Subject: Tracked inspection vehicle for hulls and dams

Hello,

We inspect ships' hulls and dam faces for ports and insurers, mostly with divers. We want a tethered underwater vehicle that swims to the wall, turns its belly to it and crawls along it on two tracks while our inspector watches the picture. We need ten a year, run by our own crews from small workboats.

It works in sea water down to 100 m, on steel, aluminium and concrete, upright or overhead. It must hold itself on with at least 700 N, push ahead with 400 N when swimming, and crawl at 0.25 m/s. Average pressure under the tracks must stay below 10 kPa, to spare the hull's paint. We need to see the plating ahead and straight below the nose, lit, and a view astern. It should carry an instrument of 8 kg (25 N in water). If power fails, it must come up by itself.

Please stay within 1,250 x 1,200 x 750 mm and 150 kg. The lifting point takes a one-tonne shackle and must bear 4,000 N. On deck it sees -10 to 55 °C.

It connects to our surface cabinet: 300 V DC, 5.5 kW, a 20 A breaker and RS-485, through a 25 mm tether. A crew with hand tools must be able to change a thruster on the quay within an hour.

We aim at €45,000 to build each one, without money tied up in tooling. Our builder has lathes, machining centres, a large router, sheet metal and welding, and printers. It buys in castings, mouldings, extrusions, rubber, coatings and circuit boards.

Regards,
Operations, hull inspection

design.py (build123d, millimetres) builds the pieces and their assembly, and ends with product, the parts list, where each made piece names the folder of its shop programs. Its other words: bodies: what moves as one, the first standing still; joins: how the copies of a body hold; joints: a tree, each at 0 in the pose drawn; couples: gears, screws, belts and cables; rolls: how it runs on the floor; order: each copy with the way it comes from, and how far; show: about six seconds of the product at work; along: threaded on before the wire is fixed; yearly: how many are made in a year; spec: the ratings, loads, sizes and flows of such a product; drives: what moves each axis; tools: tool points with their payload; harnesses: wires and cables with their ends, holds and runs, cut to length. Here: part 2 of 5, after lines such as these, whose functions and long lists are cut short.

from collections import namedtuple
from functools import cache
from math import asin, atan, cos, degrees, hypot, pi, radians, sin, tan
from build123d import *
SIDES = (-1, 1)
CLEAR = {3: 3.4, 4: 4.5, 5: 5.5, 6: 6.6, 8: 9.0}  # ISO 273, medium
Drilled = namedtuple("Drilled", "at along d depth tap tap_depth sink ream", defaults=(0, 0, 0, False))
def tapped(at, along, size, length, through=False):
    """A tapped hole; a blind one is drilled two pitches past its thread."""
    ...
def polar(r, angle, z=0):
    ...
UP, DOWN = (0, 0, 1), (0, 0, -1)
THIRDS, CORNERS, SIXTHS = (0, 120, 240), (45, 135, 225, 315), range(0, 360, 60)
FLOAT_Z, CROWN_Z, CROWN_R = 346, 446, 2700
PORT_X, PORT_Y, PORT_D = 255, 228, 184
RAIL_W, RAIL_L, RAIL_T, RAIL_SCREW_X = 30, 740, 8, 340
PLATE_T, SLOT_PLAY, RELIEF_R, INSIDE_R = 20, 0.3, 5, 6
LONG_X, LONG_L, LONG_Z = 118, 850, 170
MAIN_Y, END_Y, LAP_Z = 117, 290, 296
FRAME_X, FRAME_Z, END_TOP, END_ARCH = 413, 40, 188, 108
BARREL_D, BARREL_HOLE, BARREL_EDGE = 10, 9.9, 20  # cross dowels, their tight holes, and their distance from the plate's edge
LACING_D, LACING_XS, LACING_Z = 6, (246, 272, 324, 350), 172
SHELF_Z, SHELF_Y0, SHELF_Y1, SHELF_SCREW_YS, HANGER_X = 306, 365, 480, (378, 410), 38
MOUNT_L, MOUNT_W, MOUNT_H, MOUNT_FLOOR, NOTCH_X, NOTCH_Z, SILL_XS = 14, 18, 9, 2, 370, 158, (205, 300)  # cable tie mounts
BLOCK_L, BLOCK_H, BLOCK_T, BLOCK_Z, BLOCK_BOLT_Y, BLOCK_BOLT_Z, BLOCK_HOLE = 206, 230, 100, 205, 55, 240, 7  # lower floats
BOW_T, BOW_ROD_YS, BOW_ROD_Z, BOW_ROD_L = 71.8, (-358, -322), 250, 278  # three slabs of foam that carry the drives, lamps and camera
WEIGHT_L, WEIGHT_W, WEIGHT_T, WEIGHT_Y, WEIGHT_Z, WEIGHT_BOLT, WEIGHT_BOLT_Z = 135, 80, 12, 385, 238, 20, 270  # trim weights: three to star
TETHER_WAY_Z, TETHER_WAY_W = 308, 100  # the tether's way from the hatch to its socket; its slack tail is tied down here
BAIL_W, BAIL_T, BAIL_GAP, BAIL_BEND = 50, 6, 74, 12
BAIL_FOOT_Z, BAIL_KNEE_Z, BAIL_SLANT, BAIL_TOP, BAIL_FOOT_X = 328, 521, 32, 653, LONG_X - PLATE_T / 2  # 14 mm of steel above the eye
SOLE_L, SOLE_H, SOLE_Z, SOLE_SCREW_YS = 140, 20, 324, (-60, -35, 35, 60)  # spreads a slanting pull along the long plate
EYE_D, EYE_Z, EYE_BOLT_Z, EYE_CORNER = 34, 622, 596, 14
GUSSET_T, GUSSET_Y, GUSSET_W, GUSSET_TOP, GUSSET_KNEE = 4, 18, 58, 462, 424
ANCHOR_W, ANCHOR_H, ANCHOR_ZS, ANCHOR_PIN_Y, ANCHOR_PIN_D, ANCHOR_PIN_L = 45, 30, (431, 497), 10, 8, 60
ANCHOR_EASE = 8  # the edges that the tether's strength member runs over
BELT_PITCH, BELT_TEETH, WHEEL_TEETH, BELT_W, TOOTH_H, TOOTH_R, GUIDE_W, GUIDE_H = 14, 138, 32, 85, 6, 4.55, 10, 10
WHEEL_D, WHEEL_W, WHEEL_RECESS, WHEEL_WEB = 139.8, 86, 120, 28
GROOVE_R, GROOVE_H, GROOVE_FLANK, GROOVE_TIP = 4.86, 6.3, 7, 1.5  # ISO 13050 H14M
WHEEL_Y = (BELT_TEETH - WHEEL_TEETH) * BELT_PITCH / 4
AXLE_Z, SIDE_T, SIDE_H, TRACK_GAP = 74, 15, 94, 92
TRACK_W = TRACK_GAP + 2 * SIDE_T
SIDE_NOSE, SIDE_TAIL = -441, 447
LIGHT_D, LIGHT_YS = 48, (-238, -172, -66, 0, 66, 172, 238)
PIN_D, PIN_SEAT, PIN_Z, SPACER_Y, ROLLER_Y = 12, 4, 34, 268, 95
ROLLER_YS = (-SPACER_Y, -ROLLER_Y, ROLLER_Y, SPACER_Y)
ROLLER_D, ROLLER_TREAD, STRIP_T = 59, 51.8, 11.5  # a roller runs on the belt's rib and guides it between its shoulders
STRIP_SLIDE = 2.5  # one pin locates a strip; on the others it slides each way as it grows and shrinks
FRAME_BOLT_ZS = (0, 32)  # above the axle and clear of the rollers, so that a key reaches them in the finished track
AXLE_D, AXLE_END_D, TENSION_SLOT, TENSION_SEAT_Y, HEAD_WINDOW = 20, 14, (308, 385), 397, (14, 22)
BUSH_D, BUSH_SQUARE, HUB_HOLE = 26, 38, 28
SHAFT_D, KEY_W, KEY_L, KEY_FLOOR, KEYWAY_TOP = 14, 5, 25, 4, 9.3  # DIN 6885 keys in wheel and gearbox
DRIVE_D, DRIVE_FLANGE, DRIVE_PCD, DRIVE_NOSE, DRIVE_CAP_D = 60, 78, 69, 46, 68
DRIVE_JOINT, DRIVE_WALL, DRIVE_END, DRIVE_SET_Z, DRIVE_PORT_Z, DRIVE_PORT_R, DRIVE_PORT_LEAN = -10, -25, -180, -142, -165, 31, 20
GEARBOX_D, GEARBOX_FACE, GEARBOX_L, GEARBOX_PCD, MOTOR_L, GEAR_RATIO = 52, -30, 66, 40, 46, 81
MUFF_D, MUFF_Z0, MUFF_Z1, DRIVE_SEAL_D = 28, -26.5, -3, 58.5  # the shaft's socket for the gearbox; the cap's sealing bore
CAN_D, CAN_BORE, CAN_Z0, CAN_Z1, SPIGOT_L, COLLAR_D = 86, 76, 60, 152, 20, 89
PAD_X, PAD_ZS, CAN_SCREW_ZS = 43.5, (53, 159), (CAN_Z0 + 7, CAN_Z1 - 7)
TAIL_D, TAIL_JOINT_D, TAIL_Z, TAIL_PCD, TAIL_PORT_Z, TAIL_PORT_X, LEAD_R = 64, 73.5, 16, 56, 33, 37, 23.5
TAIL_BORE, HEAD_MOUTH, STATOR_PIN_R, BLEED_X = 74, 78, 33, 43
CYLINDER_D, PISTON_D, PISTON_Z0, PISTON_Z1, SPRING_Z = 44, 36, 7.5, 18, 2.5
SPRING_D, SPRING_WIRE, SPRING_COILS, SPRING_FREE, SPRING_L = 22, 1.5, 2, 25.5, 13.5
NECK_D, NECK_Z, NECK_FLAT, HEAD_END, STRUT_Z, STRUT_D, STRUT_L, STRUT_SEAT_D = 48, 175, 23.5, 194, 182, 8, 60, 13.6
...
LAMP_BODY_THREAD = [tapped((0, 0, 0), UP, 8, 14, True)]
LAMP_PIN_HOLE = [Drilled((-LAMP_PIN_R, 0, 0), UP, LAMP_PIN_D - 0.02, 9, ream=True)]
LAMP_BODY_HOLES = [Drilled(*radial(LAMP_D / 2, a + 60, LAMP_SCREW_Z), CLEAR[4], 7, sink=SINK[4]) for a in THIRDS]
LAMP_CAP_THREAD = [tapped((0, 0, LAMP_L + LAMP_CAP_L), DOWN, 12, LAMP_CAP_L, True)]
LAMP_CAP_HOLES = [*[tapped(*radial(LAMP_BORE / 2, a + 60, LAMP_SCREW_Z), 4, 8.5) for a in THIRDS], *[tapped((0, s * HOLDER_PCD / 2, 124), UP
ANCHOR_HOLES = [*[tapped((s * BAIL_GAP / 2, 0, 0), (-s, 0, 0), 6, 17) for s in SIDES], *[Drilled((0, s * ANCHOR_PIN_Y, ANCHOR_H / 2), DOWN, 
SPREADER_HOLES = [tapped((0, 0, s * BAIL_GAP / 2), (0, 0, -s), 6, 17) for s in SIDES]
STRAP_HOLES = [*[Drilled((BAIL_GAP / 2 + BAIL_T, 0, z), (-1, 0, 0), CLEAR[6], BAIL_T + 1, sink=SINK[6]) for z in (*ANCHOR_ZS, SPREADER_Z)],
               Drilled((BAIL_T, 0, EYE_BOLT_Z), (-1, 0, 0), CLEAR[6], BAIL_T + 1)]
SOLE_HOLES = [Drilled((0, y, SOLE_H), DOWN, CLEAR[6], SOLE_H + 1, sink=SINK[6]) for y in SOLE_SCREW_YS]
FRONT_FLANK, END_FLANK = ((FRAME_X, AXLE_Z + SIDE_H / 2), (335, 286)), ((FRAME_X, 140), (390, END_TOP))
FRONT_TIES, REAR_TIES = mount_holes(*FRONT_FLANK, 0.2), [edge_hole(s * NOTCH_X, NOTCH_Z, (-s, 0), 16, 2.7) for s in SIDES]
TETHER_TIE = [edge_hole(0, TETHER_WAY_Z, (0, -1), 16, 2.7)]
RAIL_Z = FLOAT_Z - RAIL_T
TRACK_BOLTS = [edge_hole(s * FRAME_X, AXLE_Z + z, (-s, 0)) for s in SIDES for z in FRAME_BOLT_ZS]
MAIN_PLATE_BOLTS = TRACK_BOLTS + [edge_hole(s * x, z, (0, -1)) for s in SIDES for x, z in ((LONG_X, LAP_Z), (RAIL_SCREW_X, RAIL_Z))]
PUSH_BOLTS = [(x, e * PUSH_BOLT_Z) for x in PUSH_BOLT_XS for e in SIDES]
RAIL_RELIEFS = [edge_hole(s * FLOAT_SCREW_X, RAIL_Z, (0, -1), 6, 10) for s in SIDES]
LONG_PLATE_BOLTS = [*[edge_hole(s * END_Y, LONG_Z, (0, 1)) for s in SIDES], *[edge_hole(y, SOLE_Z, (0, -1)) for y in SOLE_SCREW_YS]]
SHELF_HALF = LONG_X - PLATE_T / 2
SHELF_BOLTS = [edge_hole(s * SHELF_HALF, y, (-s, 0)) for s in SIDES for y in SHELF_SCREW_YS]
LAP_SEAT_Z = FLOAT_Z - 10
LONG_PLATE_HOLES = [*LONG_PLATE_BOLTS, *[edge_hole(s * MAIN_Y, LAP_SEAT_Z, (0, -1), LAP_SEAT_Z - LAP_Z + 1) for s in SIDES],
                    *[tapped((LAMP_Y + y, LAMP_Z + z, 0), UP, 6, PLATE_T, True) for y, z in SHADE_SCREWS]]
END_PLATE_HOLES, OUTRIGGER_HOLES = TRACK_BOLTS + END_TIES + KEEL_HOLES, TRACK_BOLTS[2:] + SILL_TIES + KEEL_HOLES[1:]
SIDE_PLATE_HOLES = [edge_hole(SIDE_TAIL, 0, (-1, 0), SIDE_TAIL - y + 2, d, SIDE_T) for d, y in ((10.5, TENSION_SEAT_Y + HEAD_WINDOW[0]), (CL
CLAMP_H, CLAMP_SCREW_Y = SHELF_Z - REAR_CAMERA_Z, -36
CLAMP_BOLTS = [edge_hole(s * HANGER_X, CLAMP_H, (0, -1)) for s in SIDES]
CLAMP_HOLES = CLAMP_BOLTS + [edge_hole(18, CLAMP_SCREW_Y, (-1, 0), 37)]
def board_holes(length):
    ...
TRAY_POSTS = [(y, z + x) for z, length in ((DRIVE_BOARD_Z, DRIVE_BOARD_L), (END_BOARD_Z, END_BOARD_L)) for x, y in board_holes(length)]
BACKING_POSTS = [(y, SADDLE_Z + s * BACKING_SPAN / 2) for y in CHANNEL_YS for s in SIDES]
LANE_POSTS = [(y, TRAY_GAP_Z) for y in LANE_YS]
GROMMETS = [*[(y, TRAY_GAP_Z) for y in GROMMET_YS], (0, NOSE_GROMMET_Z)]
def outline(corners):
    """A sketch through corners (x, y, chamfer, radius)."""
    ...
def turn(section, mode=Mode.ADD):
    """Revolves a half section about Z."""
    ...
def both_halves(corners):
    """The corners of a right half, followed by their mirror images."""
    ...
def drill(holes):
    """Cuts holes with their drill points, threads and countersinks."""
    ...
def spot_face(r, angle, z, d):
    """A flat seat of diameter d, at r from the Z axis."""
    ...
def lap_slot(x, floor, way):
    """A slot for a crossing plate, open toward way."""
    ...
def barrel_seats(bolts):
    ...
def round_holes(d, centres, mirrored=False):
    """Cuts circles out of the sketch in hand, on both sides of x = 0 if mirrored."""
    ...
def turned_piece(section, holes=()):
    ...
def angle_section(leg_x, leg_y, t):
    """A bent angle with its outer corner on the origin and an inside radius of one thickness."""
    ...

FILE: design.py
# ======== Frame
def main_plate(flank, ties, windows=(), notch=()):
    """A cross plate that is a saddle of the pod and carries two vertical thrusters."""
    foot = [(150, 75, 0, 60), (330, FRAME_Z, 0, 60), (FRAME_X, FRAME_Z), (FRAME_X, AXLE_Z + SIDE_H / 2)]
    rail_seat = [(RAIL_SCREW_X - 21, RAIL_Z, 0, INSIDE_R), (RAIL_SCREW_X - 21, FLOAT_Z)]
    with BuildPart() as part:
        with BuildSketch():
            add(outline(both_halves([*foot, *flank, *rail_seat, *notch])))
            for s in SIDES:
                add(lap_slot(s * LONG_X, LAP_Z, 1), mode=Mode.SUBTRACT)
            round_holes(POD_D + 0.6, [(0, POD_Z)])
            round_holes(CLEAR[5], [Vector(polar(POD_MOUNT_PCD / 2, a)) + (0, POD_Z) for a in CORNERS])
            round_holes(CLEAR[6], [(BRACKET_BOLT_X, LIFT_Z + PAD_MID + e * BRACKET_BOLT_Z) for e in SIDES], mirrored=True)
            round_holes(BARREL_HOLE, barrel_seats(MAIN_PLATE_BOLTS))
            for x, z, d in [(205, 250, 80), (205, 130, 70), (320, 105, 70), *windows]:
                round_holes(d, [(x, z)], mirrored=True)
        extrude(amount=PLATE_T)
        drill(MAIN_PLATE_BOLTS + RAIL_RELIEFS + ties)
    return part.part


@cache
def make_front_cross_plate():
    return main_plate([(*FRONT_FLANK[1], 0, 12), (PUSH_EDGE, 296, 0, 6), (PUSH_EDGE, RAIL_Z)], FRONT_TIES)


@cache
def make_rear_cross_plate():
    cable_notch = [(NOTCH_X, 135, 0, 12), (NOTCH_X, 180, 0, 12), (PUSH_EDGE, 180, 0, 4)]
    tether_way = [(TETHER_WAY_W / 2, FLOAT_Z, 0, INSIDE_R), (TETHER_WAY_W / 2, TETHER_WAY_Z, 0, 15)]
    windows = [(345, 245, 56), *[(x, PUSH_Z + z, CLEAR[6]) for x, z in PUSH_BOLTS]]
    return main_plate([*cable_notch, (PUSH_EDGE, RAIL_Z)], REAR_TIES + TETHER_TIE, windows, tether_way)


END_ARM = [(150, END_ARCH, 0, 60), (340, FRAME_Z, 0, 60), (FRAME_X, FRAME_Z), END_FLANK[0], (*END_FLANK[1], 0, 6)]


def end_plate(corners, holes):
    with BuildPart() as part:
        with BuildSketch():
            add(outline(corners))
            for s in SIDES:
                add(lap_slot(s * LONG_X, LONG_Z, 1), mode=Mode.SUBTRACT)
            for x, z, d in ((328, 108, 72), (236, 126, 52)):
                round_holes(d, [(x, z)], mirrored=True)
            round_holes(LACING_D, [(x, LACING_Z) for x in LACING_XS], mirrored=True)
            round_holes(BARREL_HOLE, barrel_seats(TRACK_BOLTS))
        extrude(amount=PLATE_T)
        drill(holes)
    return part.part


@cache
def make_end_cross_plate():
    return end_plate(both_halves([*END_ARM, (90, END_TOP, 0, 6), (70, 150, 0, 15)]), END_PLATE_HOLES)


@cache
def make_outrigger():
    """Two of these steady the tracks at the stern, and leave the middle open for the pod to be drawn"""
    return end_plate([(SHELF_HALF, END_ARCH), *END_ARM, (SHELF_HALF, END_TOP)], OUTRIGGER_HOLES)


@cache
def make_long_plate():
    def notch(y, half, z):
        return [(y + half, FLOAT_Z), (y + half, z, 0, INSIDE_R), (y - half, z, 0, INSIDE_R), (y - half, FLOAT_Z)]

    half = [(LONG_L / 2, LONG_Z - 3, 0, 4), (LONG_L / 2, FLOAT_Z), *notch(MAIN_Y, 15, LAP_SEAT_Z), *notch(0, SOLE_L / 2 + 8, SOLE_Z)[:2]]
    with BuildPart() as part:
        with BuildSketch():
            add(outline(both_halves([(END_Y + 30, LONG_Z, 0, 20), *half])))
            for s in SIDES:
                add(lap_slot(s * MAIN_Y, LAP_Z, -1), mode=Mode.SUBTRACT)
            with Locations((END_Y - 10, 256)):
                RectangleRounded(130, 92, 25, mode=Mode.SUBTRACT)  # the leads' way out from the pod
            round_holes(50, [(170, 258)], mirrored=True)
            round_holes(BARREL_HOLE, barrel_seats(LONG_PLATE_BOLTS))
            round_holes(CLEAR[6], [(y, SHELF_Z + PLATE_T / 2) for y in SHELF_SCREW_YS] + [(BLOCK_BOLT_Y, BLOCK_BOLT_Z)], mirrored=True)
            round_holes(CLEAR[6], [(WEIGHT_Y + s * WEIGHT_BOLT, WEIGHT_BOLT_Z) for s in SIDES] + [(y, BOW_ROD_Z) for y in BOW_ROD_YS])
            round_holes(CLEAR[8], [(LAMP_Y, LAMP_Z)])
        extrude(amount=PLATE_T)
        drill(LONG_PLATE_HOLES)
    return part.part


@cache
def make_camera_shelf():
    with BuildPart() as part:
        with BuildSketch():
            add(outline(both_halves([(SHELF_HALF, SHELF_Y0), (SHELF_HALF, LONG_L / 2), (55, SHELF_Y1, 0, 15)])))
            round_holes(CLEAR[6], [(HANGER_X, CAMERA_Y)], mirrored=True)
            round_holes(BARREL_HOLE, barrel_seats(SHELF_BOLTS))
        extrude(amount=PLATE_T)
        drill(SHELF_BOLTS)
    return part.part


@cache
def make_camera_clamp():
    """A slit collar for the rear camera"""
    with BuildPart() as part:
        with BuildSketch():
            add(outline(both_halves([(18, -46, 0, 3), (18, -27, 0, 3.5), (50, 0, 0, 15), (50, CLAMP_H)])))
            Circle(REAR_CAMERA_D / 2, mode=Mode.SUBTRACT)
            Rectangle(6, 60, align=(Align.CENTER, Align.MAX), mode=Mode.SUBTRACT)
            round_holes(BARREL_HOLE, barrel_seats(CLAMP_BOLTS))
        extrude(amount=PLATE_T)
        drill(CLAMP_HOLES)
    return part.part


@cache
def make_lower_float():
    with BuildPart() as part:
        with BuildSketch():
            RectangleRounded(BLOCK_L, BLOCK_H, 20)
            round_holes(BLOCK_HOLE, [(BLOCK_BOLT_Y, BLOCK_BOLT_Z - BLOCK_Z)], mirrored=True)
        extrude(amount=BLOCK_T)
    return part.part


BOW_HOLES = [Drilled((y, BOW_ROD_Z, 0), UP, BLOCK_HOLE, BOW_T + 1) for y in BOW_ROD_YS]


@cache
def make_bow_float():
    """Fills the bay between camera and end plate, stepped under the shelf; behind it a hand reaches the pod's anodes."""
    corners = [(-380, 140), (-303, 140), (-303, 342), (-360, 342), (-360, 302), (-380, 302)]
    with BuildPart() as part:
        extrude(outline([(*corner, 0, 9) for corner in corners]), BOW_T, dir=UP)
        drill(BOW_HOLES)
    return part.part


WEIGHT_HOLES = [Drilled((WEIGHT_BOLT_Z - WEIGHT_Z, s * WEIGHT_BOLT, WEIGHT_T), DOWN, CLEAR[6], WEIGHT_T + 1) for s in SIDES]


@cache
def make_trim_weight():
    with BuildPart() as part:
        with BuildSketch():
            Rectangle(WEIGHT_L, WEIGHT_W)
        extrude(amount=WEIGHT_T)
        drill(WEIGHT_HOLES)
    return part.part


# ======== Bail
BAIL_NECK_Z = BAIL_KNEE_Z + BAIL_GAP / 2 / tan(radians(BAIL_SLANT))


@cache
def make_bail_strap():
    leg, t, r, lead = BAIL_GAP / 2, BAIL_T, BAIL_BEND, BAIL_T * tan(radians(BAIL_SLANT / 2))
    section = outline([(0, BAIL_TOP), (0, BAIL_NECK_Z, 0, r + t), (leg, BAIL_KNEE_Z, 0, r), (leg, BAIL_FOOT_Z, 0, r + t), (BAIL_FOOT_X, BAIL_FOOT_Z),
                       (BAIL_FOOT_X, BAIL_FOOT_Z + t), (leg + t, BAIL_FOOT_Z + t, 0, r), (leg + t, BAIL_KNEE_Z + lead, 0, r + t), (t, BAIL_NECK_Z + lead, 0, r), (t, BAIL_TOP)])
    with BuildPart() as part:
        extrude(Plane.XZ * section, BAIL_W / 2, both=True)
        fillet(part.edges().filter_by(Axis.X).group_by(Axis.Z)[-1], EYE_CORNER)
        with BuildSketch(Plane.YZ):
            with Locations((0, EYE_Z)):
                Circle(EYE_D / 2)
        extrude(amount=t, mode=Mode.SUBTRACT)
        drill(STRAP_HOLES)
    return part.part


@cache
def make_bail_gusset():
    top, knee, heel = (z - BAIL_FOOT_Z - BAIL_T for z in (GUSSET_TOP, GUSSET_KNEE, SOLE_Z + SOLE_H))
    toe = BAIL_FOOT_X - BAIL_GAP / 2 - BAIL_T
    with BuildPart() as part:
        with BuildSketch():
            with BuildLine():
                Polyline((3, top), (0, top), (0, BAIL_BEND + 1), (BAIL_BEND + 1, 0), (toe, 0), (toe, heel), (GUSSET_W, knee))
                RadiusArc((GUSSET_W, knee), (3, top), 70)
            make_face()
        extrude(amount=GUSSET_T)
    return part.part


@cache
def make_bail_sole():
    with BuildPart() as part:
        with BuildSketch():
            Rectangle(PLATE_T, SOLE_L)
        extrude(amount=SOLE_H)
        drill(SOLE_HOLES)
    return part.part


@cache
def make_anchor_block():
    """Two of these, of the straps' own steel, tie the straps together and hold the pins that the tether's strength member is spliced round."""
    with BuildPart() as part:
        Box(BAIL_GAP, ANCHOR_W, ANCHOR_H)
        fillet(part.edges().filter_by(Axis.X).group_by(Axis.Z)[-1], ANCHOR_EASE)
        drill(ANCHOR_HOLES)
    return part.part


@cache
def make_bail_spreader():
    return turned_piece(BAIL_SPREADER, SPREADER_HOLES)


# ======== Tracks
def side_plate(holes, threads=()):
    """z = 0 faces the belt. Pin seats stand above and below the axle line, so that one plate serves port and starboard."""
    h = SIDE_H / 2
    upper = [(SIDE_TAIL, h, 0, h - 1), (-330, h, 0, 100), (-398, h - 4, 0, 12), (SIDE_NOSE, 15, 0, 10)]
    with BuildPart() as part:
        with BuildSketch():
            add(outline(upper + [(x, -y, *ease) for x, y, *ease in upper[::-1]]))
            round_holes(LIGHT_D, [(y, 0) for y in LIGHT_YS])
            round_holes(CLEAR[6], [(SPACER_Y, e * PIN_Z) for e in SIDES], mirrored=True)
            with Locations((sum(TENSION_SLOT) / 2, 0)):
                SlotOverall(TENSION_SLOT[1] - TENSION_SLOT[0], AXLE_END_D, mode=Mode.SUBTRACT)
            with Locations((TENSION_SEAT_Y + HEAD_WINDOW[0] / 2, 0)):
                RectangleRounded(*HEAD_WINDOW, 4.5, mode=Mode.SUBTRACT)  # the tension screw's head bears on its front wall
            for d, centres in holes:
                round_holes(d, centres)
        extrude(amount=SIDE_T)
        with BuildSketch():
            with Locations([(y, e * PIN_Z) for y in ROLLER_YS for e in SIDES]):
                Circle(PIN_D / 2)
        extrude(amount=PIN_SEAT, mode=Mode.SUBTRACT)
        drill([*SIDE_PLATE_HOLES, *threads])
    return part.part


CROSS_YS = (-END_Y, -MAIN_Y, MAIN_Y, END_Y)


@cache
def make_outer_track_plate():
    return side_plate([(HUB_HOLE, [(-WHEEL_Y, 0)]), (CLEAR[5], [(h.at[0] - WHEEL_Y, h.at[1]) for h in OUTER_BUSH_HOLES])])


@cache
def make_inner_track_plate():
    return side_plate([(DRIVE_NOSE, [(-WHEEL_Y, 0)]), (CLEAR[4], [Vector(polar(DRIVE_PCD / 2, a)) - (WHEEL_Y, 0) for a in SIXTHS]),
                       (CLEAR[6], [(y, z) for y in CROSS_YS for z in (*FRAME_BOLT_ZS, -FRAME_BOLT_ZS[1])] + [(s * ROLLER_Y, e * PIN_Z) for s in SIDES for e in SIDES])],
                      TRACK_ANODE_HOLES)


@cache
def make_wear_strip():
    """Backs the edge of the belt's lower run, and takes the rollers' end thrust"""
    sole = 1.5 - ROLLER_D / 2
    with BuildPart() as part:
        with BuildSketch():
            add(outline(both_halves([(SPACER_Y - 15, sole, 0, 30), (SPACER_Y + 14, sole + 12, 0, 6), (SPACER_Y + 14, 11, 0, 8)])))
            round_holes(PIN_D, [(-ROLLER_Y, 0)])
            with Locations([(y, 0) for y in ROLLER_YS if y != -ROLLER_Y]):
                SlotCenterToCenter(2 * STRIP_SLIDE, PIN_D, mode=Mode.SUBTRACT)
        extrude(amount=STRIP_T)
    return part.part


@cache
def tooth_outline():
    """The rim of an HTD 14M wheel."""
    foot = Vector(polar(GROOVE_R, 90 + GROOVE_FLANK))
    mouth = foot + Vector(polar(GROOVE_H, GROOVE_FLANK))
    with BuildSketch() as gap:
        with BuildLine():
            Polyline(foot, mouth, (mouth.X, -mouth.Y), (foot.X, -foot.Y))
            ThreePointArc(foot, (-GROOVE_R, 0), (foot.X, -foot.Y))
        make_face()
    with BuildSketch() as sketch:
        Circle(WHEEL_D / 2)
        with PolarLocations(WHEEL_D / 2 - GROOVE_H + GROOVE_R, WHEEL_TEETH):
            add(gap.sketch, mode=Mode.SUBTRACT)
        fillet([v for v in sketch.vertices() if hypot(v.X, v.Y) > WHEEL_D / 2 - 0.1], GROOVE_TIP)
    return sketch.sketch


def toothed_wheel(section, keyway=False):
    with BuildPart() as part:
        extrude(tooth_outline(), WHEEL_W / 2, both=True)
        turn([(d + 2 * (d == WHEEL_D), *rest) for d, *rest in section], Mode.INTERSECT)
        drill(WHEEL_HOLES)
        if keyway:
            Box(KEYWAY_TOP, KEY_W, WHEEL_W, align=(Align.MIN, Align.CENTER, Align.CENTER), mode=Mode.SUBTRACT)
    return part.part


@cache
def make_drive_wheel():
    return toothed_wheel(DRIVE_WHEEL, keyway=True)


@cache
def make_idler():
    return toothed_wheel(IDLER)


@cache
def make_belt():
    """Smooth outside."""
    straight = round(2 * WHEEL_Y / BELT_PITCH)
    centre = WHEEL_D / 2 - TOOTH_H + TOOTH_R
    half = [Pos(k * BELT_PITCH - WHEEL_Y, centre) * Rot(0, 0, 90) for k in range(straight)]
    half += [Pos(WHEEL_Y, 0) * Rot(0, 0, 90 - k * 360 / WHEEL_TEETH) * Pos(centre, 0) for k in range(WHEEL_TEETH // 2)]
    teeth = [Rot(0, 0, a) * place for a in (0, 180) for place in half]
    land = TOOTH_H - TOOTH_R
    flanks = [[(place * Pos(p)).position for p in ((land, TOOTH_R), (0, TOOTH_R), (-TOOTH_R, 0), (0, -TOOTH_R), (land, -TOOTH_R))] for place in teeth]
    inside = Wire([edge for (a, b, tip, c, d), after in zip(flanks, flanks[1:] + flanks[:1])
                   for edge in (Edge.make_line(a, b), Edge.make_three_point_arc(b, tip, c), Edge.make_line(c, d), Edge.make_line(d, after[0]))])
    with BuildPart() as part:
        with BuildSketch():
            SlotCenterToCenter(2 * WHEEL_Y, 2 * AXLE_Z)
            add(Face(inside), mode=Mode.SUBTRACT)
        extrude(amount=BELT_W / 2, both=True)
        with BuildSketch():
            SlotCenterToCenter(2 * WHEEL_Y, WHEEL_D + 2)
            SlotCenterToCenter(2 * WHEEL_Y, WHEEL_D - 2 * GUIDE_H, mode=Mode.SUBTRACT)
        extrude(amount=GUIDE_W / 2, both=True)
    return part.part


@cache
def make_idler_bush():
    return turned_piece(IDLER_BUSH)


@cache
def make_idler_axle():
    return turned_piece(IDLER_AXLE, AXLE_HOLES)


@cache
def make_track_pin():
    return turned_piece(TRACK_PIN, PIN_HOLES)


@cache
def make_roller():
    return turned_piece(ROLLER)


@cache
def make_outer_bush():
    return turned_piece(OUTER_BUSH, OUTER_BUSH_HOLES)


@cache
def make_drive_head():
    return turned_piece(DRIVE_HEAD, DRIVE_HEAD_HOLES)


@cache
def make_bearing_spacer():
    return turned_piece(BEARING_SPACER)


@cache
def make_drive_can():
    return turned_piece(DRIVE_CAN, DRIVE_CAN_HOLES)


@cache
def make_drive_cap():
    with BuildPart() as part:
        turn(DRIVE_CAP)
        spot_face(DRIVE_PORT_R, 0, DRIVE_PORT_Z, SEAT_D)
        drill(DRIVE_CAP_PORT + DRIVE_CAP_HOLES)
    return part.part

@cache
def make_drive_shaft():
    """The gearbox's key works in a closed keyway: 36 N m press its flank with 130 MPa."""
    with BuildPart() as part:
        turn(DRIVE_SHAFT)
        with BuildSketch(Plane.YZ.offset(KEY_FLOOR)):
            with Locations((0, TRACK_W / 2)):
                SlotOverall(KEY_L, KEY_W, rotation=90)
        extrude(amount=KEY_W, mode=Mode.SUBTRACT)
        drill(CHIP_HOLE)
        with BuildSketch(Plane.XY.offset(MUFF_Z0)):
            Rectangle(KEYWAY_TOP, KEY_W, align=(Align.MIN, Align.CENTER))
        extrude(amount=CHIP_HOLE[0].at[2] - MUFF_Z0, mode=Mode.SUBTRACT)
    return part.part


# ======== Thrusters
@cache
def make_thruster_can():
    return turned_piece(THRUSTER_CAN, CAN_HOLES)


@cache
def make_thruster_tail():
    with BuildPart() as part:
        turn(THRUSTER_TAIL)
        split(bisect_by=Plane.YZ.offset(PAD_X), keep=Keep.BOTTOM)
        spot_face(TAIL_PORT_X, 0, TAIL_PORT_Z, SEAT_D)
        spot_face(TAIL_PORT_X, 180, TAIL_PORT_Z, FILL_SEAT_D)
        drill(TAIL_PAD_HOLES + TAIL_FILL_HOLE + TAIL_LEAD_HOLE + STATOR_PIN_HOLE + TAIL_EARTH_HOLE + TAIL_HOLES)
    return part.part


@cache
def make_thruster_head():
    with BuildPart() as part:
        turn(THRUSTER_HEAD)
        split(bisect_by=Plane.YZ.offset(PAD_X), keep=Keep.BOTTOM)
        with BuildSketch(Plane.XY.offset(NECK_Z)):
            with PolarLocations(NECK_FLAT + 5, 4, CORNERS[0]):
                Rectangle(10, 20)  # flats for the struts' shoulders
        extrude(amount=HEAD_END - NECK_Z, mode=Mode.SUBTRACT)
        spot_face(BLEED_X, 180, PAD_ZS[1], BLEED_SEAT_D)
        drill(HEAD_PAD_HOLES + HEAD_HOLES + RETAINER_THREADS + BLEED_HOLE + BLEED_WAYS)
    return part.part


@cache
def make_bearing_retainer():
    return turned_piece(BEARING_RETAINER, RETAINER_HOLES + RETAINER_OIL_HOLES)


@cache
def make_tail_cover():
    return turned_piece(TAIL_COVER, TAIL_COVER_HOLES + SEA_HOLE)


@cache
def make_piston():
    return turned_piece(PISTON)


@cache
def make_piston_spring():
    inside = SPRING_D - 2 * SPRING_WIRE
    return turned_piece([(inside, 0), (SPRING_D, 0), (SPRING_D, SPRING_L), (inside, SPRING_L)])


@cache
def make_thruster_shaft():
    return turned_piece(THRUSTER_SHAFT, SHAFT_HOLES)


def duct(section):
    with BuildPart() as part:
        turn(section)
        for a in QUARTERS:
            spot_face(NECK_FLAT + STRUT_L, a, STRUT_Z, STRUT_SEAT_D)
        drill(DUCT_HOLES)
    return part.part


@cache
def make_main_duct():
    return duct(MAIN_DUCT)


@cache
def make_lift_duct():
    return duct(LIFT_DUCT)


@cache
def make_right_propeller():
    """Three square-tipped blades of constant pitch, on a hub that is bonded over its sleeve and slotted for the ends of the drive pin."""
    with BuildPart() as blade:
        for r, chord, thickness in BLADE_ROWS:
            with BuildSketch(Plane.YZ.offset(r)):
                with Locations((0, PROP_L / 2)):
                    Ellipse(chord / 2, thickness / 2, rotation=degrees(atan(PROP_PITCH / (2 * pi * r))))
        loft()
        Cylinder(PROP_D / 2, 4 * PROP_L, rotation=(0, 0, 180), mode=Mode.INTERSECT)
    with BuildPart() as part:
        turn([(0, 0), (41, 0), (30, PROP_L, 0, 1.5), (0, PROP_L)])
        with PolarLocations(0, BLADES, 60):
            add(blade.part)
        with Locations(Rot(180, 0, 0)):
            CounterBoreHole(PROP_SLEEVE_D / 2 + 0.1, PROP_FLANGE_D / 2 + 0.15, PROP_FLANGE_T)
        Box(PROP_PIN_L + 1, PROP_PIN_D + 0.3, 2 * PIN_SLOT_H, mode=Mode.SUBTRACT)
    return part.part


@cache
def make_left_propeller():
    with BuildPart() as part:
        add(make_right_propeller())
        mirror(about=Plane.XZ, mode=Mode.REPLACE)
    return part.part


@cache
def make_propeller_sleeve():
    with BuildPart() as part:
        turn(PROP_SLEEVE)
        with BuildSketch():
            SlotOverall(PIN_SLOT_L, PIN_SLOT_W)
        extrude(amount=PIN_SLOT_H, mode=Mode.SUBTRACT)
    return part.part


BRACKET_H, BRACKET_REACH = PAD_SPAN + 2 * BRACKET_EDGE, PORT_Y - MAIN_Y - PLATE_T / 2
BRACKET_X = PORT_X + PAD_X + BRACKET_T


@cache
def make_lift_bracket():
    """An angle: the foot along x lies on a cross plate, the web along y carries a vertical thruster."""
    with BuildPart() as part:
        extrude(angle_section(BRACKET_FOOT, BRACKET_REACH + 12, BRACKET_T), BRACKET_H / 2, both=True)
        fillet(part.edges().filter_by(Axis.X).group_by(Axis.Y)[-1] + part.edges().filter_by(Axis.Y).group_by(Axis.X)[-1], 6)
        with BuildSketch(Plane.YZ):
            with Locations([(BRACKET_REACH, e * PAD_SPAN / 2) for e in SIDES]):
                Circle(CLEAR[6] / 2)
            with Locations((BRACKET_REACH + 12, 0)):
                RectangleRounded(130, PAD_SPAN - 36, 20)
        with BuildSketch(Plane.ZX):
            with Locations([(e * BRACKET_BOLT_Z, BRACKET_X - BRACKET_BOLT_X) for e in SIDES]):
                Circle(CLEAR[6] / 2)
        extrude(amount=BRACKET_T, mode=Mode.SUBTRACT)
        drill(LIFT_ANODE_HOLE)
    return part.part


@cache
def make_push_bracket():
    """An angle: two feet along x lie on the rear cross plate's front face; between them the web's tongue passes the plate's edge to the aft pad"""
    t, half, relief_y = BRACKET_T, PUSH_H / 2, 3 * BRACKET_T
    fore, aft = (PUSH_FACE - PUSH_Y - z for z in PAD_ZS)
    web = [(0, half), (24, half, 0, 10), (fore + BRACKET_EDGE, PUSH_TONGUE / 2, 0, 10)]
    with BuildPart() as part:
        extrude(angle_section(PUSH_FOOT, fore + BRACKET_EDGE, t), half, both=True)
        with BuildSketch(Plane.YZ):
            add(outline(web + [(y, -z, *ease) for y, z, *ease in web[::-1]]))
            Rectangle(2 * relief_y, PUSH_TONGUE + 2 * t, mode=Mode.SUBTRACT)
            round_holes(t, [(relief_y, e * (PUSH_TONGUE + t) / 2) for e in SIDES])
        extrude(amount=PUSH_FOOT, mode=Mode.INTERSECT)
        with Locations((0, relief_y, 0)):
            Box(t, relief_y - aft + BRACKET_EDGE, PUSH_TONGUE, align=(Align.MIN, Align.MAX, Align.CENTER))
        fillet(part.edges().filter_by(Axis.X).group_by(Axis.Y)[0] + part.edges().filter_by(Axis.Y).group_by(Axis.X)[-1], 6)
        with BuildSketch(Plane.YZ):
            with Locations((fore, 0), (aft, 0)):
                Circle(CLEAR[6] / 2)
        with BuildSketch(Plane.ZX):
            with Locations([(z, PUSH_EDGE + t - x) for x, z in PUSH_BOLTS]):
                Circle(CLEAR[6] / 2)
        extrude(amount=t, mode=Mode.SUBTRACT)
        drill(PUSH_ANODE_HOLE)
    return part.part


# ======== Pod
@cache
def make_pod_tube():
    return turned_piece(POD_TUBE, POD_TUBE_HOLES)


@cache
def make_pod_front_cap():
    return turned_piece(POD_FRONT_CAP, FRONT_CAP_HOLES + JACKING_HOLES)


@cache
def make_pod_rear_cap():
    return turned_piece(POD_REAR_CAP, REAR_CAP_HOLES + JACKING_HOLES + REAR_CAP_TRAY_HOLES + REAR_CAP_EARTH_HOLE)


@cache
def make_tray():
    """Stands upright in the pod on two feet, with boards on both faces; at its nose an ear holds a grommet, and a tab the attitude unit."""
    corner = Plane((TRAY_T / 2, COMPASS_Y, COMPASS_Z - TRAY_T), x_dir=(-1, 0, 0), z_dir=(0, 1, 0))
    with BuildPart() as part:
        extrude(Plane((-TRAY_T / 2, 0, 0), x_dir=(1, 0, 0), z_dir=(0, 1, 0)) * angle_section(TRAY_FOOT, TRAY_L, TRAY_T), POD_BORE / 2 - 1.5, both=True)
        extrude(corner * angle_section((TRAY_T + COMPASS_W) / 2 - COMPASS_X, TRAY_FOOT, TRAY_T), COMPASS_L / 2, both=True)
        fillet(part.edges().filter_by(Axis.Z).group_by(Axis.X)[0], 4)
        with BuildSketch(Plane.YZ):
            with Locations((0, -TRAY_L)):
                SlotCenterToCenter(-2 * (NOSE_GROMMET_Z + TRAY_L), GROMMET_HOLE + 10, rotation=90)
        extrude(amount=TRAY_T / 2, both=True)
        with BuildSketch(Plane.YZ):
            RectangleRounded(2 * TRAY_SCREW_Y - TRAY_TAB + 2, 110, 8)  # the leads' way from side to side
            with Locations([(s * (TRAY_SCREW_Y + TRAY_TAB / 2 + 19), 0) for s in SIDES]):
                RectangleRounded(40, 50, 5)  # clears the cap's spigot
            with Locations([(s * SADDLE_SCREW_Y, SADDLE_Z) for s in SIDES]):
                Circle(CLEAR[4] / 2)
            with Locations(GROMMETS):
                Circle(GROMMET_HOLE / 2)
            with Locations(TRAY_POSTS + BACKING_POSTS + LANE_POSTS):
                Circle(CLEAR[3] / 2)
        with BuildSketch():
            with Locations([(TRAY_SCREW_X, s * TRAY_SCREW_Y) for s in SIDES]):
                Circle(CLEAR[4] / 2)
        extrude(amount=TRAY_FOOT, both=True, mode=Mode.SUBTRACT)
        drill(COMPASS_HOLES)
    return part.part


def saddle_profile():
    with BuildPart() as part:
        with BuildSketch():
            Circle(POD_SEAT / 2 - 0.1)
            split(bisect_by=Plane.YZ.offset(TRAY_T / 2))
            RectangleRounded(29, BOARD_W + 3, 4.5, mode=Mode.SUBTRACT)
            RectangleRounded(2 * SADDLE_FACE, BOARD_W - 3, 4.5, mode=Mode.SUBTRACT)
            with Locations((SADDLE_BACK + 30, 0)):
                RectangleRounded(60, SADDLE_WAY, 8, mode=Mode.SUBTRACT)  # the wires' way
        extrude(amount=SADDLE_L)
    return part.part


@cache
def make_heat_saddle():
    """Leads the loss of four drives, 45 W, through a film of thermal grease into the tube; two of them also centre the tray."""
    with BuildPart() as part:
        add(saddle_profile())
        with BuildSketch(Plane.YZ.offset(SADDLE_SEAT_X)):
            with Locations((SADDLE_SCREW_Y + 10, SADDLE_L / 2)):
                SlotCenterToCenter(20, SADDLE_SEAT_D)
        extrude(amount=40, mode=Mode.SUBTRACT)
        drill(SADDLE_BOLT_HOLE + SADDLE_THREAD + SADDLE_MOUNT_HOLES)
    return part.part


def bare_board(length, pegs=()):
    with BuildPart() as part:
        with BuildSketch():
            Rectangle(length, BOARD_W)
            round_holes(3.2, board_holes(length))
            if pegs:
                round_holes(3, pegs)
        extrude(amount=BOARD_T)
    return part.part


@cache
def make_drive_board():
    return bare_board(DRIVE_BOARD_L)


@cache
def make_power_board():
    return bare_board(END_BOARD_L, [(INLET_X + 6, s * 6.2) for s in SIDES])  # for the pegs of the Mega-Fit inlet


@cache
def make_control_board():
    return bare_board(END_BOARD_L)


# ======== Camera head
@cache
def make_camera_can():
    return turned_piece(CAMERA_CAN, CAMERA_CAN_HOLES)


@cache
def make_camera_cap():
    with BuildPart() as part:
        turn(CAMERA_CAP)
        spot_face(CAMERA_PORT_R, 180, CAMERA_PORT_Z, SEAT_D)
        drill(CAMERA_CAP_PORT + CAMERA_CAP_HOLES)
    return part.part


@cache
def make_dome_ring():
    return turned_piece(DOME_RING)


@cache
def make_pan_deck():
    with BuildPart() as part:
        with BuildSketch():
            Circle(CAMERA_BORE / 2 - 2)
            round_holes(18, [(0, 0)])
            round_holes(CLEAR[3], [polar(DECK_PCD / 2, a + 60) for a in THIRDS] + [polar(PAN_PCD / 2, a) for a in THIRDS])
        extrude(amount=DECK_T)
    return part.part


@cache
def make_yoke():
    with BuildPart() as part:
        corner = Plane((YOKE_X + YOKE_T, 0, YOKE_Z), x_dir=(-1, 0, 0), z_dir=(0, -1, 0))
        extrude(corner * angle_section(YOKE_X + 19, YOKE_Z + YOKE_W / 2, YOKE_T), YOKE_W / 2, both=True)
        fillet(part.edges().filter_by(Axis.X).group_by(Axis.Z)[0] + part.edges().filter_by(Axis.Z).group_by(Axis.X)[0], 10)
        with BuildSketch(Plane.XY.offset(YOKE_Z - YOKE_T)):
            Circle(6.5)
            with GridLocations(HORN_PCD, 0, 2, 1):
                Circle(CLEAR[3] / 2)
        with BuildSketch(Plane.YZ.offset(YOKE_X)):
            with GridLocations(0, TILT_PCD, 1, 2):
                Circle(CLEAR[3] / 2)
        extrude(amount=YOKE_T, mode=Mode.SUBTRACT)
    return part.part


CRADLE_T, CRADLE_SCREW_Y = 3, 7
CRADLE_HOLES = [*[Drilled((BLOCK_CAMERA / 2, s * TILT_HORN_PCD / 2, 0), (1, 0, 0), CLEAR[3], CRADLE_T, sink=SINK[3]) for s in SIDES],
                *[Drilled((0, s * CRADLE_SCREW_Y, BLOCK_CAMERA / 2), UP, CLEAR[3], CRADLE_T) for s in SIDES]]


@cache
def make_cradle():
    inner, outer = BLOCK_CAMERA / 2, BLOCK_CAMERA / 2 + CRADLE_T
    with BuildPart() as part:
        extrude(Plane.XZ * outline([(inner, -8), (outer, -8), (outer, outer, 0, 3), (-7, outer), (-7, inner), (inner, inner)]), 12, both=True)
        drill(CRADLE_HOLES)
    return part.part


# ======== Lamps
@cache
def make_lamp_body():
    """Its polished bore is the reflector."""
    with BuildPart() as part:
        turn(LAMP_BODY)
        with BuildSketch(Plane.YZ.offset(WINDOW_FLOOR)):
            with Locations((0, WINDOW_Z)):
                RectangleRounded(WINDOW_W, WINDOW_L, WINDOW_R)
        extrude(amount=LAMP_D, mode=Mode.SUBTRACT)
        drill(LAMP_BODY_THREAD + LAMP_PIN_HOLE + LAMP_BODY_HOLES)
    return part.part


@cache
def make_lamp_cap():
    return turned_piece(LAMP_CAP, LAMP_CAP_THREAD + LAMP_CAP_HOLES)


@cache
def make_port_shade():
    """A plate under the lamp's foot, whose sloping flap keeps the lamp's glare off the dome."""
    t, knee = SHADE_T, Vector(0, -SHADE_DROP)
    tip = knee + Vector(polar(SHADE_L, -SHADE_SLOPE))
    lip = tip + Vector(polar(t, 90 - SHADE_SLOPE))
    section = outline([(0, SHADE_TOP), (0, knee.Y, 0, 2 * t), (tip.X, tip.Y), (lip.X, lip.Y), (t, knee.Y + t * tan(radians(45 - SHADE_SLOPE / 2)), 0, t), (t, SHADE_TOP)])
    with BuildPart() as part:
        extrude(Plane.XZ.offset(-SHADE_FRONT) * section, SHADE_W, dir=(0, 1, 0))
        fillet([e for e in part.edges() if abs(e.length - t) < 0.001], 4)
        with BuildSketch(Plane.YZ):
            Circle(CLEAR[8] / 2)
            with Locations(*SHADE_SCREWS):
                Circle(CLEAR[6] / 2)
            with Locations(polar(LAMP_PIN_R, LAMP_DIP)):
                Circle(LAMP_PIN_D / 2 + 0.1)
        extrude(amount=t, mode=Mode.SUBTRACT)
    return part.part


@cache
def make_starboard_shade():
    with BuildPart() as part:
        add(make_port_shade())
        mirror(about=Plane.YZ, mode=Mode.REPLACE)
    return part.part


# ======== Standard parts
CAP_HEAD, HEX_KEY = {3: 5.5, 4: 7, 5: 8.5, 6: 10, 8: 13}, {3: 2.5, 4: 3, 5: 4, 6: 5, 8: 6}
SMALL_KEY = {3: 2, 4: 2.5, 5: 3, 6: 4, 8: 5}
WASHER_T, SERRATED_T = 1.6, 0.8


def hexagon(across, z0, z1, mode=Mode.ADD):
    with BuildSketch(Plane.XY.offset(z0)) as sketch:
        RegularPolygon(across / 2, 6, major_radius=False)
    extrude(sketch.sketch, z1 - z0, mode=mode)


def shank(d, length):
    return [(0, -length), (d, -length, min(0.12 * d, 0.6))]


@cache
def make_cap_screw(d, length):
    with BuildPart() as part:
        turn([*shank(d, length), (d, 0), (CAP_HEAD[d], 0), (CAP_HEAD[d], d, 0.1 * d), (0, d)])
        hexagon(HEX_KEY[d], 0.45 * d, d, Mode.SUBTRACT)
    return part.part


@cache
def make_button_screw(d, length):
    head = {3: 5.7, 4: 7.6, 5: 9.5, 6: 10.5, 8: 14}[d]
    with BuildPart() as part:
        turn([*shank(d, length), (d, 0), (head, 0), (head, 0.08 * d), (0.8 * head, 0.36 * d, 0, 0.5 * d), (0.8 * d, 0.55 * d), (0, 0.55 * d)])
        hexagon(SMALL_KEY[d], 0.2 * d, d, Mode.SUBTRACT)
    return part.part


@cache
def make_sunk_screw(d, length):
    with BuildPart() as part:
        turn([*shank(d, length), (d, -0.62 * d), (2.24 * d, 0), (0, 0)])
        hexagon(SMALL_KEY[d], -0.44 * d, 0, Mode.SUBTRACT)
    return part.part


@cache
def make_rod():
    return turned_piece([*shank(6, BOW_ROD_L), (6, 0, 0.6), (0, 0)])


@cache
def make_set_screw():
    with BuildPart() as part:
        turn([*shank(4, 5), (4, 0), (0, 0)])
        hexagon(2, -2, 0, Mode.SUBTRACT)
    return part.part


@cache
def make_tapping_screw(d, length):
    head, height = round(1.9 * d - 0.01, 1), round(0.83 * d, 1)
    return turned_piece([(0, -length), (0.2 * d, -length), (d, 0.8 * d - length), (d, 0), (head, 0), (head, height, 0, 0.4 * d), (0.6 * d, height), (0, 0.3 * d)])


@cache
def make_tie_mount():
    """A saddle: the bundle lies along x, and the tie passes under its bridges."""
    with BuildPart() as part:
        Box(MOUNT_L, MOUNT_W, MOUNT_H, align=(Align.CENTER, Align.CENTER, Align.MIN))
        chamfer(part.edges().filter_by(Axis.X).group_by(Axis.Z)[-1], 3)
        with Locations((0, 0, MOUNT_H - 2.8)):
            Box(8, MOUNT_W, 2.4, mode=Mode.SUBTRACT)
        with Locations((0, 0, MOUNT_H)):
            CounterBoreHole(1.9, 3.5, MOUNT_H - MOUNT_FLOOR)
    return part.part


@cache
def make_strut():
    with BuildPart() as part:
        turn([*shank(6, STRUT_L + 11), (6, -STRUT_L), (STRUT_D, -STRUT_L), (STRUT_D, 0), (13, 0), (13, 5.5, 0.5), (0, 5.5)])
        hexagon(4, 2.2, 5.5, Mode.SUBTRACT)
    return part.part


@cache
def make_lock_nut(d):
    across, height = {5: (8, 4.7), 6: (10, 5.2), 8: (13, 6.8)}[d]
    with BuildPart() as part:
        hexagon(across, 0, height)
        turn([(0, height), (0.94 * across, height), (0.8 * across, height + 0.3 * d), (0, height + 0.3 * d)])
        Cylinder(d / 2, 4 * d, mode=Mode.SUBTRACT)
    return part.part


@cache
def make_ring(bore, d, height):
    """A washer, or one ring of a ball bearing."""
    edge = (0.3,) * (height > 2)
    return turned_piece([(bore, 0, *edge), (d, 0, *edge), (d, height, *edge), (bore, height, *edge)])


def make_inner_ring(bore, d, width):
    return make_ring(bore, bore + 0.32 * (d - bore), width)


def make_outer_ring(bore, d, width):
    return make_ring(bore + 0.32 * (d - bore) + 0.6, d, width)


@cache
def make_circlip(bore, d, thickness):
    with BuildPart() as part:
        add(make_ring(bore, d, thickness))
        Box(d, 0.12 * d, 4 * thickness, align=(Align.MIN, Align.CENTER, Align.CENTER), mode=Mode.SUBTRACT)
    return part.part


@cache
def make_o_ring(bore, cord):
    with BuildPart() as part:
        Torus((bore + cord) / 2, cord / 2)
    return part.part


@cache
def make_lip_seal(shaft, d):
    return turned_piece([(shaft + 2, 0), (d + 0.2, 0), (d + 0.2, 7), (d - 3, 7), (d - 3, 2), (shaft + 4, 2), (shaft + 3, 6), (shaft + 1, 6), (shaft - 0.4, 5)])


@cache
def make_barrel_nut(length):
    """The thread lies along z, the barrel along x."""
    with BuildPart() as part:
        Cylinder(BARREL_D / 2, length, rotation=(0, 90, 0))
        chamfer(part.edges().filter_by(GeomType.CIRCLE), 0.5)
        Cylinder(3, 2 * BARREL_D, mode=Mode.SUBTRACT)
        with Locations((length / 2, 0, 0)):
            Box(3, 1.2, BARREL_D, mode=Mode.SUBTRACT)
    return part.part


@cache
def make_dowel(d, length):
    return turned_piece([(0, 0), (d, 0, 0.1 * d), (d, length, 0.1 * d), (0, length)])


@cache
def make_key():
    with BuildPart() as part:
        with BuildSketch():
            SlotOverall(KEY_L, KEY_W)
        extrude(amount=KEY_W)
    return part.part


@cache
def make_board_spacer(stud, height=SPACER_H):
    """A hexagon spacer; the one with a stud passes through the tray into the plain one."""
    with BuildPart() as part:
        hexagon(5.5, 0, height)
        if stud:
            turn([*shank(3, 6), (3, 0), (0, 0)])
        turn([(0, 2 * stud), (3, 2 * stud), (3, height), (0, height)], Mode.SUBTRACT)
    return part.part


@cache
def make_grommet():
    """Its cone is pushed through the hole."""
    face = TRAY_T / 2
    return turned_piece([(5, -face - 3, 0, 0.8), (GROMMET_HOLE - 1, -face - 3), (GROMMET_HOLE + 1.6, -face), (GROMMET_HOLE, -face), (GROMMET_HOLE, face),
                         (12, face), (12, face + 2, 0, 1.5), (5, face + 2, 0, 0.8)])


# ======== Bought units
SOCKET_HEX, SOCKET_NOSE, SOCKET_TAIL, PLUG_L, PLUG_FLUTES, NOSE_PITCH = 6, 10, 15, 38, 12, 1
CONTACTS = {"lamp": 3, "thruster": 4, "track": 6, "signal": 7, "tether": 8}
# A signal connector has a contact every 60 degrees, so lamp and thruster pins would fit it; their key then meets no keyway
KEY_ANGLES = {"lamp": 60, "thruster": 60, "track": 30, "signal": 30, "tether": 30}
# The half that is live when parted is female: the pod's outlets, and the plugs at the loads and on the tether. The tether's inlet and the loads have shrouded pins
Shell = namedtuple("Shell", "thread spanner shroud pcd")
SMALL_SHELL, TETHER_SHELL = Shell(12, 17, 9.2, 6.4), Shell(TETHER_THREAD, 30, 20, 14)
SMALL_PIN_D, POWER_PIN_D, CONTACT_L, EARTH_L, SHROUD_L = 1.2, 2.4, 6, 8, 9  # contacts for 5 A and 25 A; the earth's pin makes first and breaks last


def shell_of(service):
    return TETHER_SHELL if service == "tether" else SMALL_SHELL


def contact_spots(service, z):
    """Contact 1, the earth, stands in the middle and is joined to the shell; the others stand round it."""
    count = CONTACTS[service] - 1
    return [(0, 0, z), *[polar(shell_of(service).pcd / 2, 360 * k / count, z) for k in range(count)]]


def mating_face(service, z, way, male):
    """A connector's pins and its key, or the holes that take them, from z along way."""
    play, tools = 0 if male else 0.1, []
    for k, spot in enumerate([*contact_spots(service, z), polar(shell_of(service).shroud / 2, KEY_ANGLES[service], z)]):
        d = POWER_PIN_D if service == "tether" and k < 3 else SMALL_PIN_D
        tools.append(Solid.make_cylinder(d / 2 + play, (CONTACT_L if 0 < k < CONTACTS[service] else EARTH_L) + play, Plane(spot, z_dir=way)))
    add(tools, mode=Mode.ADD if male else Mode.SUBTRACT)


def shrouded_pins(service, mouth):
    floor, shroud = mouth - SHROUD_L, shell_of(service).shroud
    add(Solid.make_cylinder(shroud / 2, SHROUD_L, Plane.XY.offset(floor)), mode=Mode.SUBTRACT)
    mating_face(service, floor, UP, True)

@cache
def make_socket(service, male=False):
    """A wet-mate bulkhead connector with its own face seal; z = 0 is the seat."""
    shell, mouth = shell_of(service), SOCKET_HEX + SOCKET_NOSE
    with BuildPart() as part:
        turn([*shank(shell.thread, SOCKET_TAIL), (shell.thread, mouth, 0.5), (0, mouth)])
        hexagon(shell.spanner, 0, SOCKET_HEX)
        if male:
            shrouded_pins(service, mouth)
        else:
            mating_face(service, mouth, DOWN, male)
    return part.part


@cache
def make_plug(service, male=False):
    """A moulded plug with its fluted locking sleeve, which turns on it."""
    insert, face = SMALL_SHELL.shroud - 0.1, SOCKET_NOSE - SHROUD_L
    floor = [(0, SOCKET_NOSE)] if male else [(0, face), (insert, face, 0.3), (insert, SOCKET_NOSE)]
    with BuildPart() as part:
        turn([(12, 0), (18, 0, 0.5), (18, 18, 1), (14, 18), (14, 26), (9, PLUG_L), (0, PLUG_L), *floor, (12, SOCKET_NOSE)])
        mating_face(service, floor[0][1], DOWN if male else UP, male)
        with BuildSketch(Plane.XY.offset(7)):
            with PolarLocations(9.3, PLUG_FLUTES, 15):
                Circle(1)
        extrude(amount=11, mode=Mode.SUBTRACT)
    return part.part


@cache
def make_blanking_cap(thread):
    return turned_piece([(thread, 0), (thread + 7, 0, 0.5), (thread + 7, 20, 2), (0, 20), (0, SOCKET_NOSE), (thread, SOCKET_NOSE)])


@cache
def make_relief_valve():
    with BuildPart() as part:
        turn([*shank(12, SOCKET_TAIL), (12, 0), (15, 0), (15, 14, 1), (9, 14), (9, 12), (0, 12)])
        hexagon(17, 0, SOCKET_HEX)
    return part.part


PROBE_L, PROBE_W, PROBE_T = 20, 8, 4


@cache
def make_leak_probe():
    with BuildPart() as part:
        Box(PROBE_L, PROBE_W, PROBE_T, align=(Align.CENTER, Align.CENTER, Align.MIN))
    return part.part


@cache
def make_depth_sensor():
    with BuildPart() as part:
        turn([*shank(12, SOCKET_TAIL), (12, 0), (16, 0), (16, 18, 1), (4, 18), (4, 13), (0, 13)])
        hexagon(17, 0, SOCKET_HEX)
    return part.part


@cache
def make_water_switch():
    """The sea closes it, between the electrode on its tip and its shell."""
    with BuildPart() as part:
        turn([*shank(12, SOCKET_TAIL), (12, SOCKET_HEX), (10, 22, 1), (4, 22), (4, 25, 0, 1.5), (0, 25)])
        hexagon(17, 0, SOCKET_HEX)
    return part.part


COMPASS_LUG_T, COMPASS_H = 3, 10


@cache
def make_attitude_unit():
    with BuildPart() as part:
        with BuildSketch():
            RectangleRounded(COMPASS_W, COMPASS_L, 4)
            round_holes(CLEAR[3], [(0, s * COMPASS_SCREW_Y) for s in SIDES])
        extrude(amount=COMPASS_LUG_T)
        with BuildSketch():
            RectangleRounded(COMPASS_W, 2 * COMPASS_SCREW_Y - 7, 2)
        extrude(amount=COMPASS_H)
    return part.part


@cache
def make_fill_valve():
    """A banjo whose capped nipple lies along the can."""
    with BuildPart() as part:
        turn([*shank(6, 9), (6, 0), (11, 0), (11, 16, 0.5), (0, 16)])
        hexagon(10, 16, 20)
        for d, start, length in ((6, 0, 32), (8, 32, 9)):
            with BuildSketch(Plane.XZ.offset(start)):
                with Locations((0, 12)):
                    Circle(d / 2)
            extrude(amount=length)
    return part.part


@cache
def make_stator():
    """A pin in the stack's notch turns the leads to their hole in the tail."""
    d = CAN_BORE - 0.06
    return turned_piece([(42, STACK_Z0 - WINDING), (60, STACK_Z0 - WINDING, 0, 2), (60, STACK_Z0), (d, STACK_Z0, 0.3), (d, STACK_Z1, 0.3), (60, STACK_Z1),
                         (60, STACK_Z1 + WINDING, 0, 2), (42, STACK_Z1 + WINDING)], [Drilled((0, STATOR_PIN_R, STACK_Z0), UP, 2.2, 2.9)])


@cache
def make_rotor():
    return turned_piece([(14, 81), (40.4, 81, 0.5), (40.4, 131, 0.5), (14, 131)])


@cache
def make_bladder():
    """Its fold rolls between the piston and the cover's bore."""
    t, fold = 0.8, TAIL_Z - 5
    return turned_piece([(CYLINDER_D, TAIL_Z), (48.5, TAIL_Z), (48.5, TAIL_Z + 1.5), (CYLINDER_D - 2 * t, TAIL_Z + 1.5), (CYLINDER_D - 2 * t, fold + t, 0, 1.1),
                         (PISTON_D + 2 * t, fold + t, 0, 1.1), (PISTON_D + 2 * t, PISTON_Z1 + t, 0, 1.5 + t), (0, PISTON_Z1 + t), (0, PISTON_Z1),
                         (PISTON_D, PISTON_Z1, 0, 1.5), (PISTON_D, fold, 0, 1.1 + t), (CYLINDER_D, fold, 0, 1.1 + t)])


@cache
def make_face_seal():
    """Bellows, spring and carbon ring, at their working length; they stand on the shaft's circlip."""
    return turned_piece([(11.6, 156.1), (22, 156.1, 1), (22, SEAL_FACE_Z - 2), (18, SEAL_FACE_Z - 2), (18, SEAL_FACE_Z), (14, SEAL_FACE_Z), (14, 162), (11.6, 162)])


MOTOR_FACE = GEARBOX_FACE - GEARBOX_L
MOTOR_END = MOTOR_FACE - MOTOR_L
MOTOR_EARTH_HOLE = [tapped((0, 17, MOTOR_END), UP, 3, 7)]
GEARBOX_HOLES = [tapped(polar(GEARBOX_PCD / 2, a, GEARBOX_FACE), DOWN, 4, 8.5) for a in CORNERS]
PHASE_SOCKET, ENCODER_SOCKET = (-12, 0, MOTOR_END), (0, -14, MOTOR_END)


def plug_seat(mouth, length, width, depth):
    """A socket in a unit's end face."""
    add(Pos(mouth) * Solid.make_box(length, width, 2 * depth, Plane((-length / 2, -width / 2, -depth))), mode=Mode.SUBTRACT)


@cache
def make_gearbox():
    z = GEARBOX_FACE
    return turned_piece([(42, MOTOR_FACE), (GEARBOX_D, MOTOR_FACE), (GEARBOX_D, z, 0.5), (31.96, z), (31.96, z + 3, 0.4), (SHAFT_D + 0.1, z + 3), (SHAFT_D + 0.1, z - 16), (42, z - 16)], GEARBOX_HOLES)


@cache
def make_gearbox_carrier():
    """The planet carriers and the keyed output shaft."""
    z = GEARBOX_FACE
    with BuildPart() as part:
        turn([(10.2, MOTOR_FACE + 0.1), (41, MOTOR_FACE + 0.1), (41, z - 16.1), (SHAFT_D - 0.03, z - 16.1), (SHAFT_D - 0.03, MUFF_Z1 - 1, 0.5), (0, MUFF_Z1 - 1),
              (0, MOTOR_FACE + 14), (10.2, MOTOR_FACE + 14)])
        with BuildSketch(Plane.YZ.offset(KEY_FLOOR)):
            with Locations((0, MUFF_Z0)):
                Rectangle(KEY_W - 0.03, 20, align=(Align.CENTER, Align.MIN))  # DIN 6885 B
        extrude(amount=KEY_W)
    return part.part


@cache
def make_track_motor():
    with BuildPart() as part:
        turn([(0, MOTOR_END), (GEARBOX_D, MOTOR_END, 1), (GEARBOX_D, MOTOR_FACE), (8.1, MOTOR_FACE), (8.1, MOTOR_FACE - 5), (27, MOTOR_FACE - 5),
              (27, MOTOR_END + 11), (8.1, MOTOR_END + 11), (8.1, MOTOR_END + 4), (0, MOTOR_END + 4)])
        drill(MOTOR_EARTH_HOLE)
        plug_seat(PHASE_SOCKET, 7.2, 7.2, 6.2)  # Micro-Fit
        plug_seat(ENCODER_SOCKET, 4.5, 4.1, 3.2)  # JST GH
    return part.part


@cache
def make_track_rotor():
    return turned_piece([(0, MOTOR_END + 5), (8, MOTOR_END + 5), (8, MOTOR_END + 11.1), (26, MOTOR_END + 11.1), (26, MOTOR_FACE - 5.1), (8, MOTOR_FACE - 5.1),
                         (8, MOTOR_FACE + 2), (10, MOTOR_FACE + 2), (10, MOTOR_FACE + 13), (0, MOTOR_FACE + 13)])


@cache
def make_dome():
    r, inside, skirt = DOME_R - 0.05, DOME_R - DOME_WALL, DOME_SEAT + 21
    with BuildPart() as part:
        with BuildSketch(Plane.XZ):
            with BuildLine():
                CenterArc((0, 0), r, -90, 90)
                Polyline((r, 0), (r, DOME_SEAT - 4), (r + 3, DOME_SEAT - 4), (r + 3, DOME_SEAT), (r, DOME_SEAT), (r, skirt - 1), (r - 0.6, skirt), (inside, skirt), (inside, 0))
                CenterArc((0, 0), inside, -90, 90)
                Line((0, -r), (0, -inside))
            make_face()
        revolve(axis=Axis.Z)
    return part.part


PAN_TOP = DECK_Z - DECK_T
PAN_HOLES = [tapped(polar(PAN_PCD / 2, a, PAN_TOP), DOWN, 3, 6.5) for a in THIRDS]
PAN_HORN_HOLES = [tapped((s * HORN_PCD / 2, 0, YOKE_Z), UP, 3, 5.9, True) for s in SIDES]
TILT_L = YOKE_X - BLOCK_CAMERA / 2 - CRADLE_T
TILT_HOLES = [tapped((s * TILT_PCD / 2, 0, 0), UP, 3, 5) for s in SIDES]
TILT_HORN_HOLES = [tapped((0, s * TILT_HORN_PCD / 2, TILT_L), DOWN, 3, 4.4, True) for s in SIDES]
BLOCK_CAMERA_HOLES = [tapped((0, s * CRADLE_SCREW_Y, BLOCK_CAMERA / 2), DOWN, 3, 6) for s in SIDES]


@cache
def make_pan_servo():
    low = PAN_TOP - PAN_L
    with BuildPart() as part:
        turn([(16.1, low), (PAN_D, low, 1), (PAN_D, PAN_TOP), (0, PAN_TOP), (0, low + 20), (16.1, low + 20)])
        drill(PAN_HOLES)
        plug_seat((0, 0, PAN_TOP), 4.5, 9.1, 3.2)  # JST GH
    return part.part


@cache
def make_pan_output():
    low = PAN_TOP - PAN_L - 0.1
    return turned_piece([(0, YOKE_Z), (30, YOKE_Z), (30, low), (16, low), (16, low + 20), (0, low + 20)], PAN_HORN_HOLES)


@cache
def make_tilt_servo():
    return turned_piece([(0, 0), (TILT_D, 0), (TILT_D, TILT_L - 4.5, 0.5), (6.1, TILT_L - 4.5), (6.1, 3), (0, 3)], TILT_HOLES)


@cache
def make_tilt_output():
    return turned_piece([(0, 3.1), (6, 3.1), (6, TILT_L - 4.4), (17, TILT_L - 4.4), (17, TILT_L), (0, TILT_L)], TILT_HORN_HOLES)


@cache
def make_zoom_camera():
    with BuildPart() as part:
        with Locations((0, 3, 0)):
            Box(BLOCK_CAMERA, 38, BLOCK_CAMERA)
        with BuildSketch(Plane.XZ.offset(16)):
            Circle(11)
        extrude(amount=12)
        with BuildSketch(Plane.XZ.offset(23)):
            Circle(BLOCK_CAMERA / 2)  # the ring of LEDs, for the close view straight down between the lamps' shades
        extrude(amount=3)
        drill(BLOCK_CAMERA_HOLES)
    return part.part


@cache
def make_rear_camera():
    """Looks along -z through a ring of LEDs; its connector is on the back."""
    half = REAR_CAMERA_L / 2
    with BuildPart() as part:
        turn([(0, 2 - half), (20, 2 - half), (20, -half), (26, -half), (26, 1 - half), (42, 1 - half), (42, -half), (REAR_CAMERA_D, -half, 1),
              (REAR_CAMERA_D, half, 3), (12, half), (12, half + SOCKET_NOSE, 0.5), (0, half + SOCKET_NOSE)])
        shrouded_pins("signal", half + SOCKET_NOSE)
    return part.part


@cache
def make_lamp_glass():
    return turned_piece([(0, 15.5), (40, 15.5, 0, 3), (40, 137), (34, 137), (34, 20, 0, 3), (0, 20)])
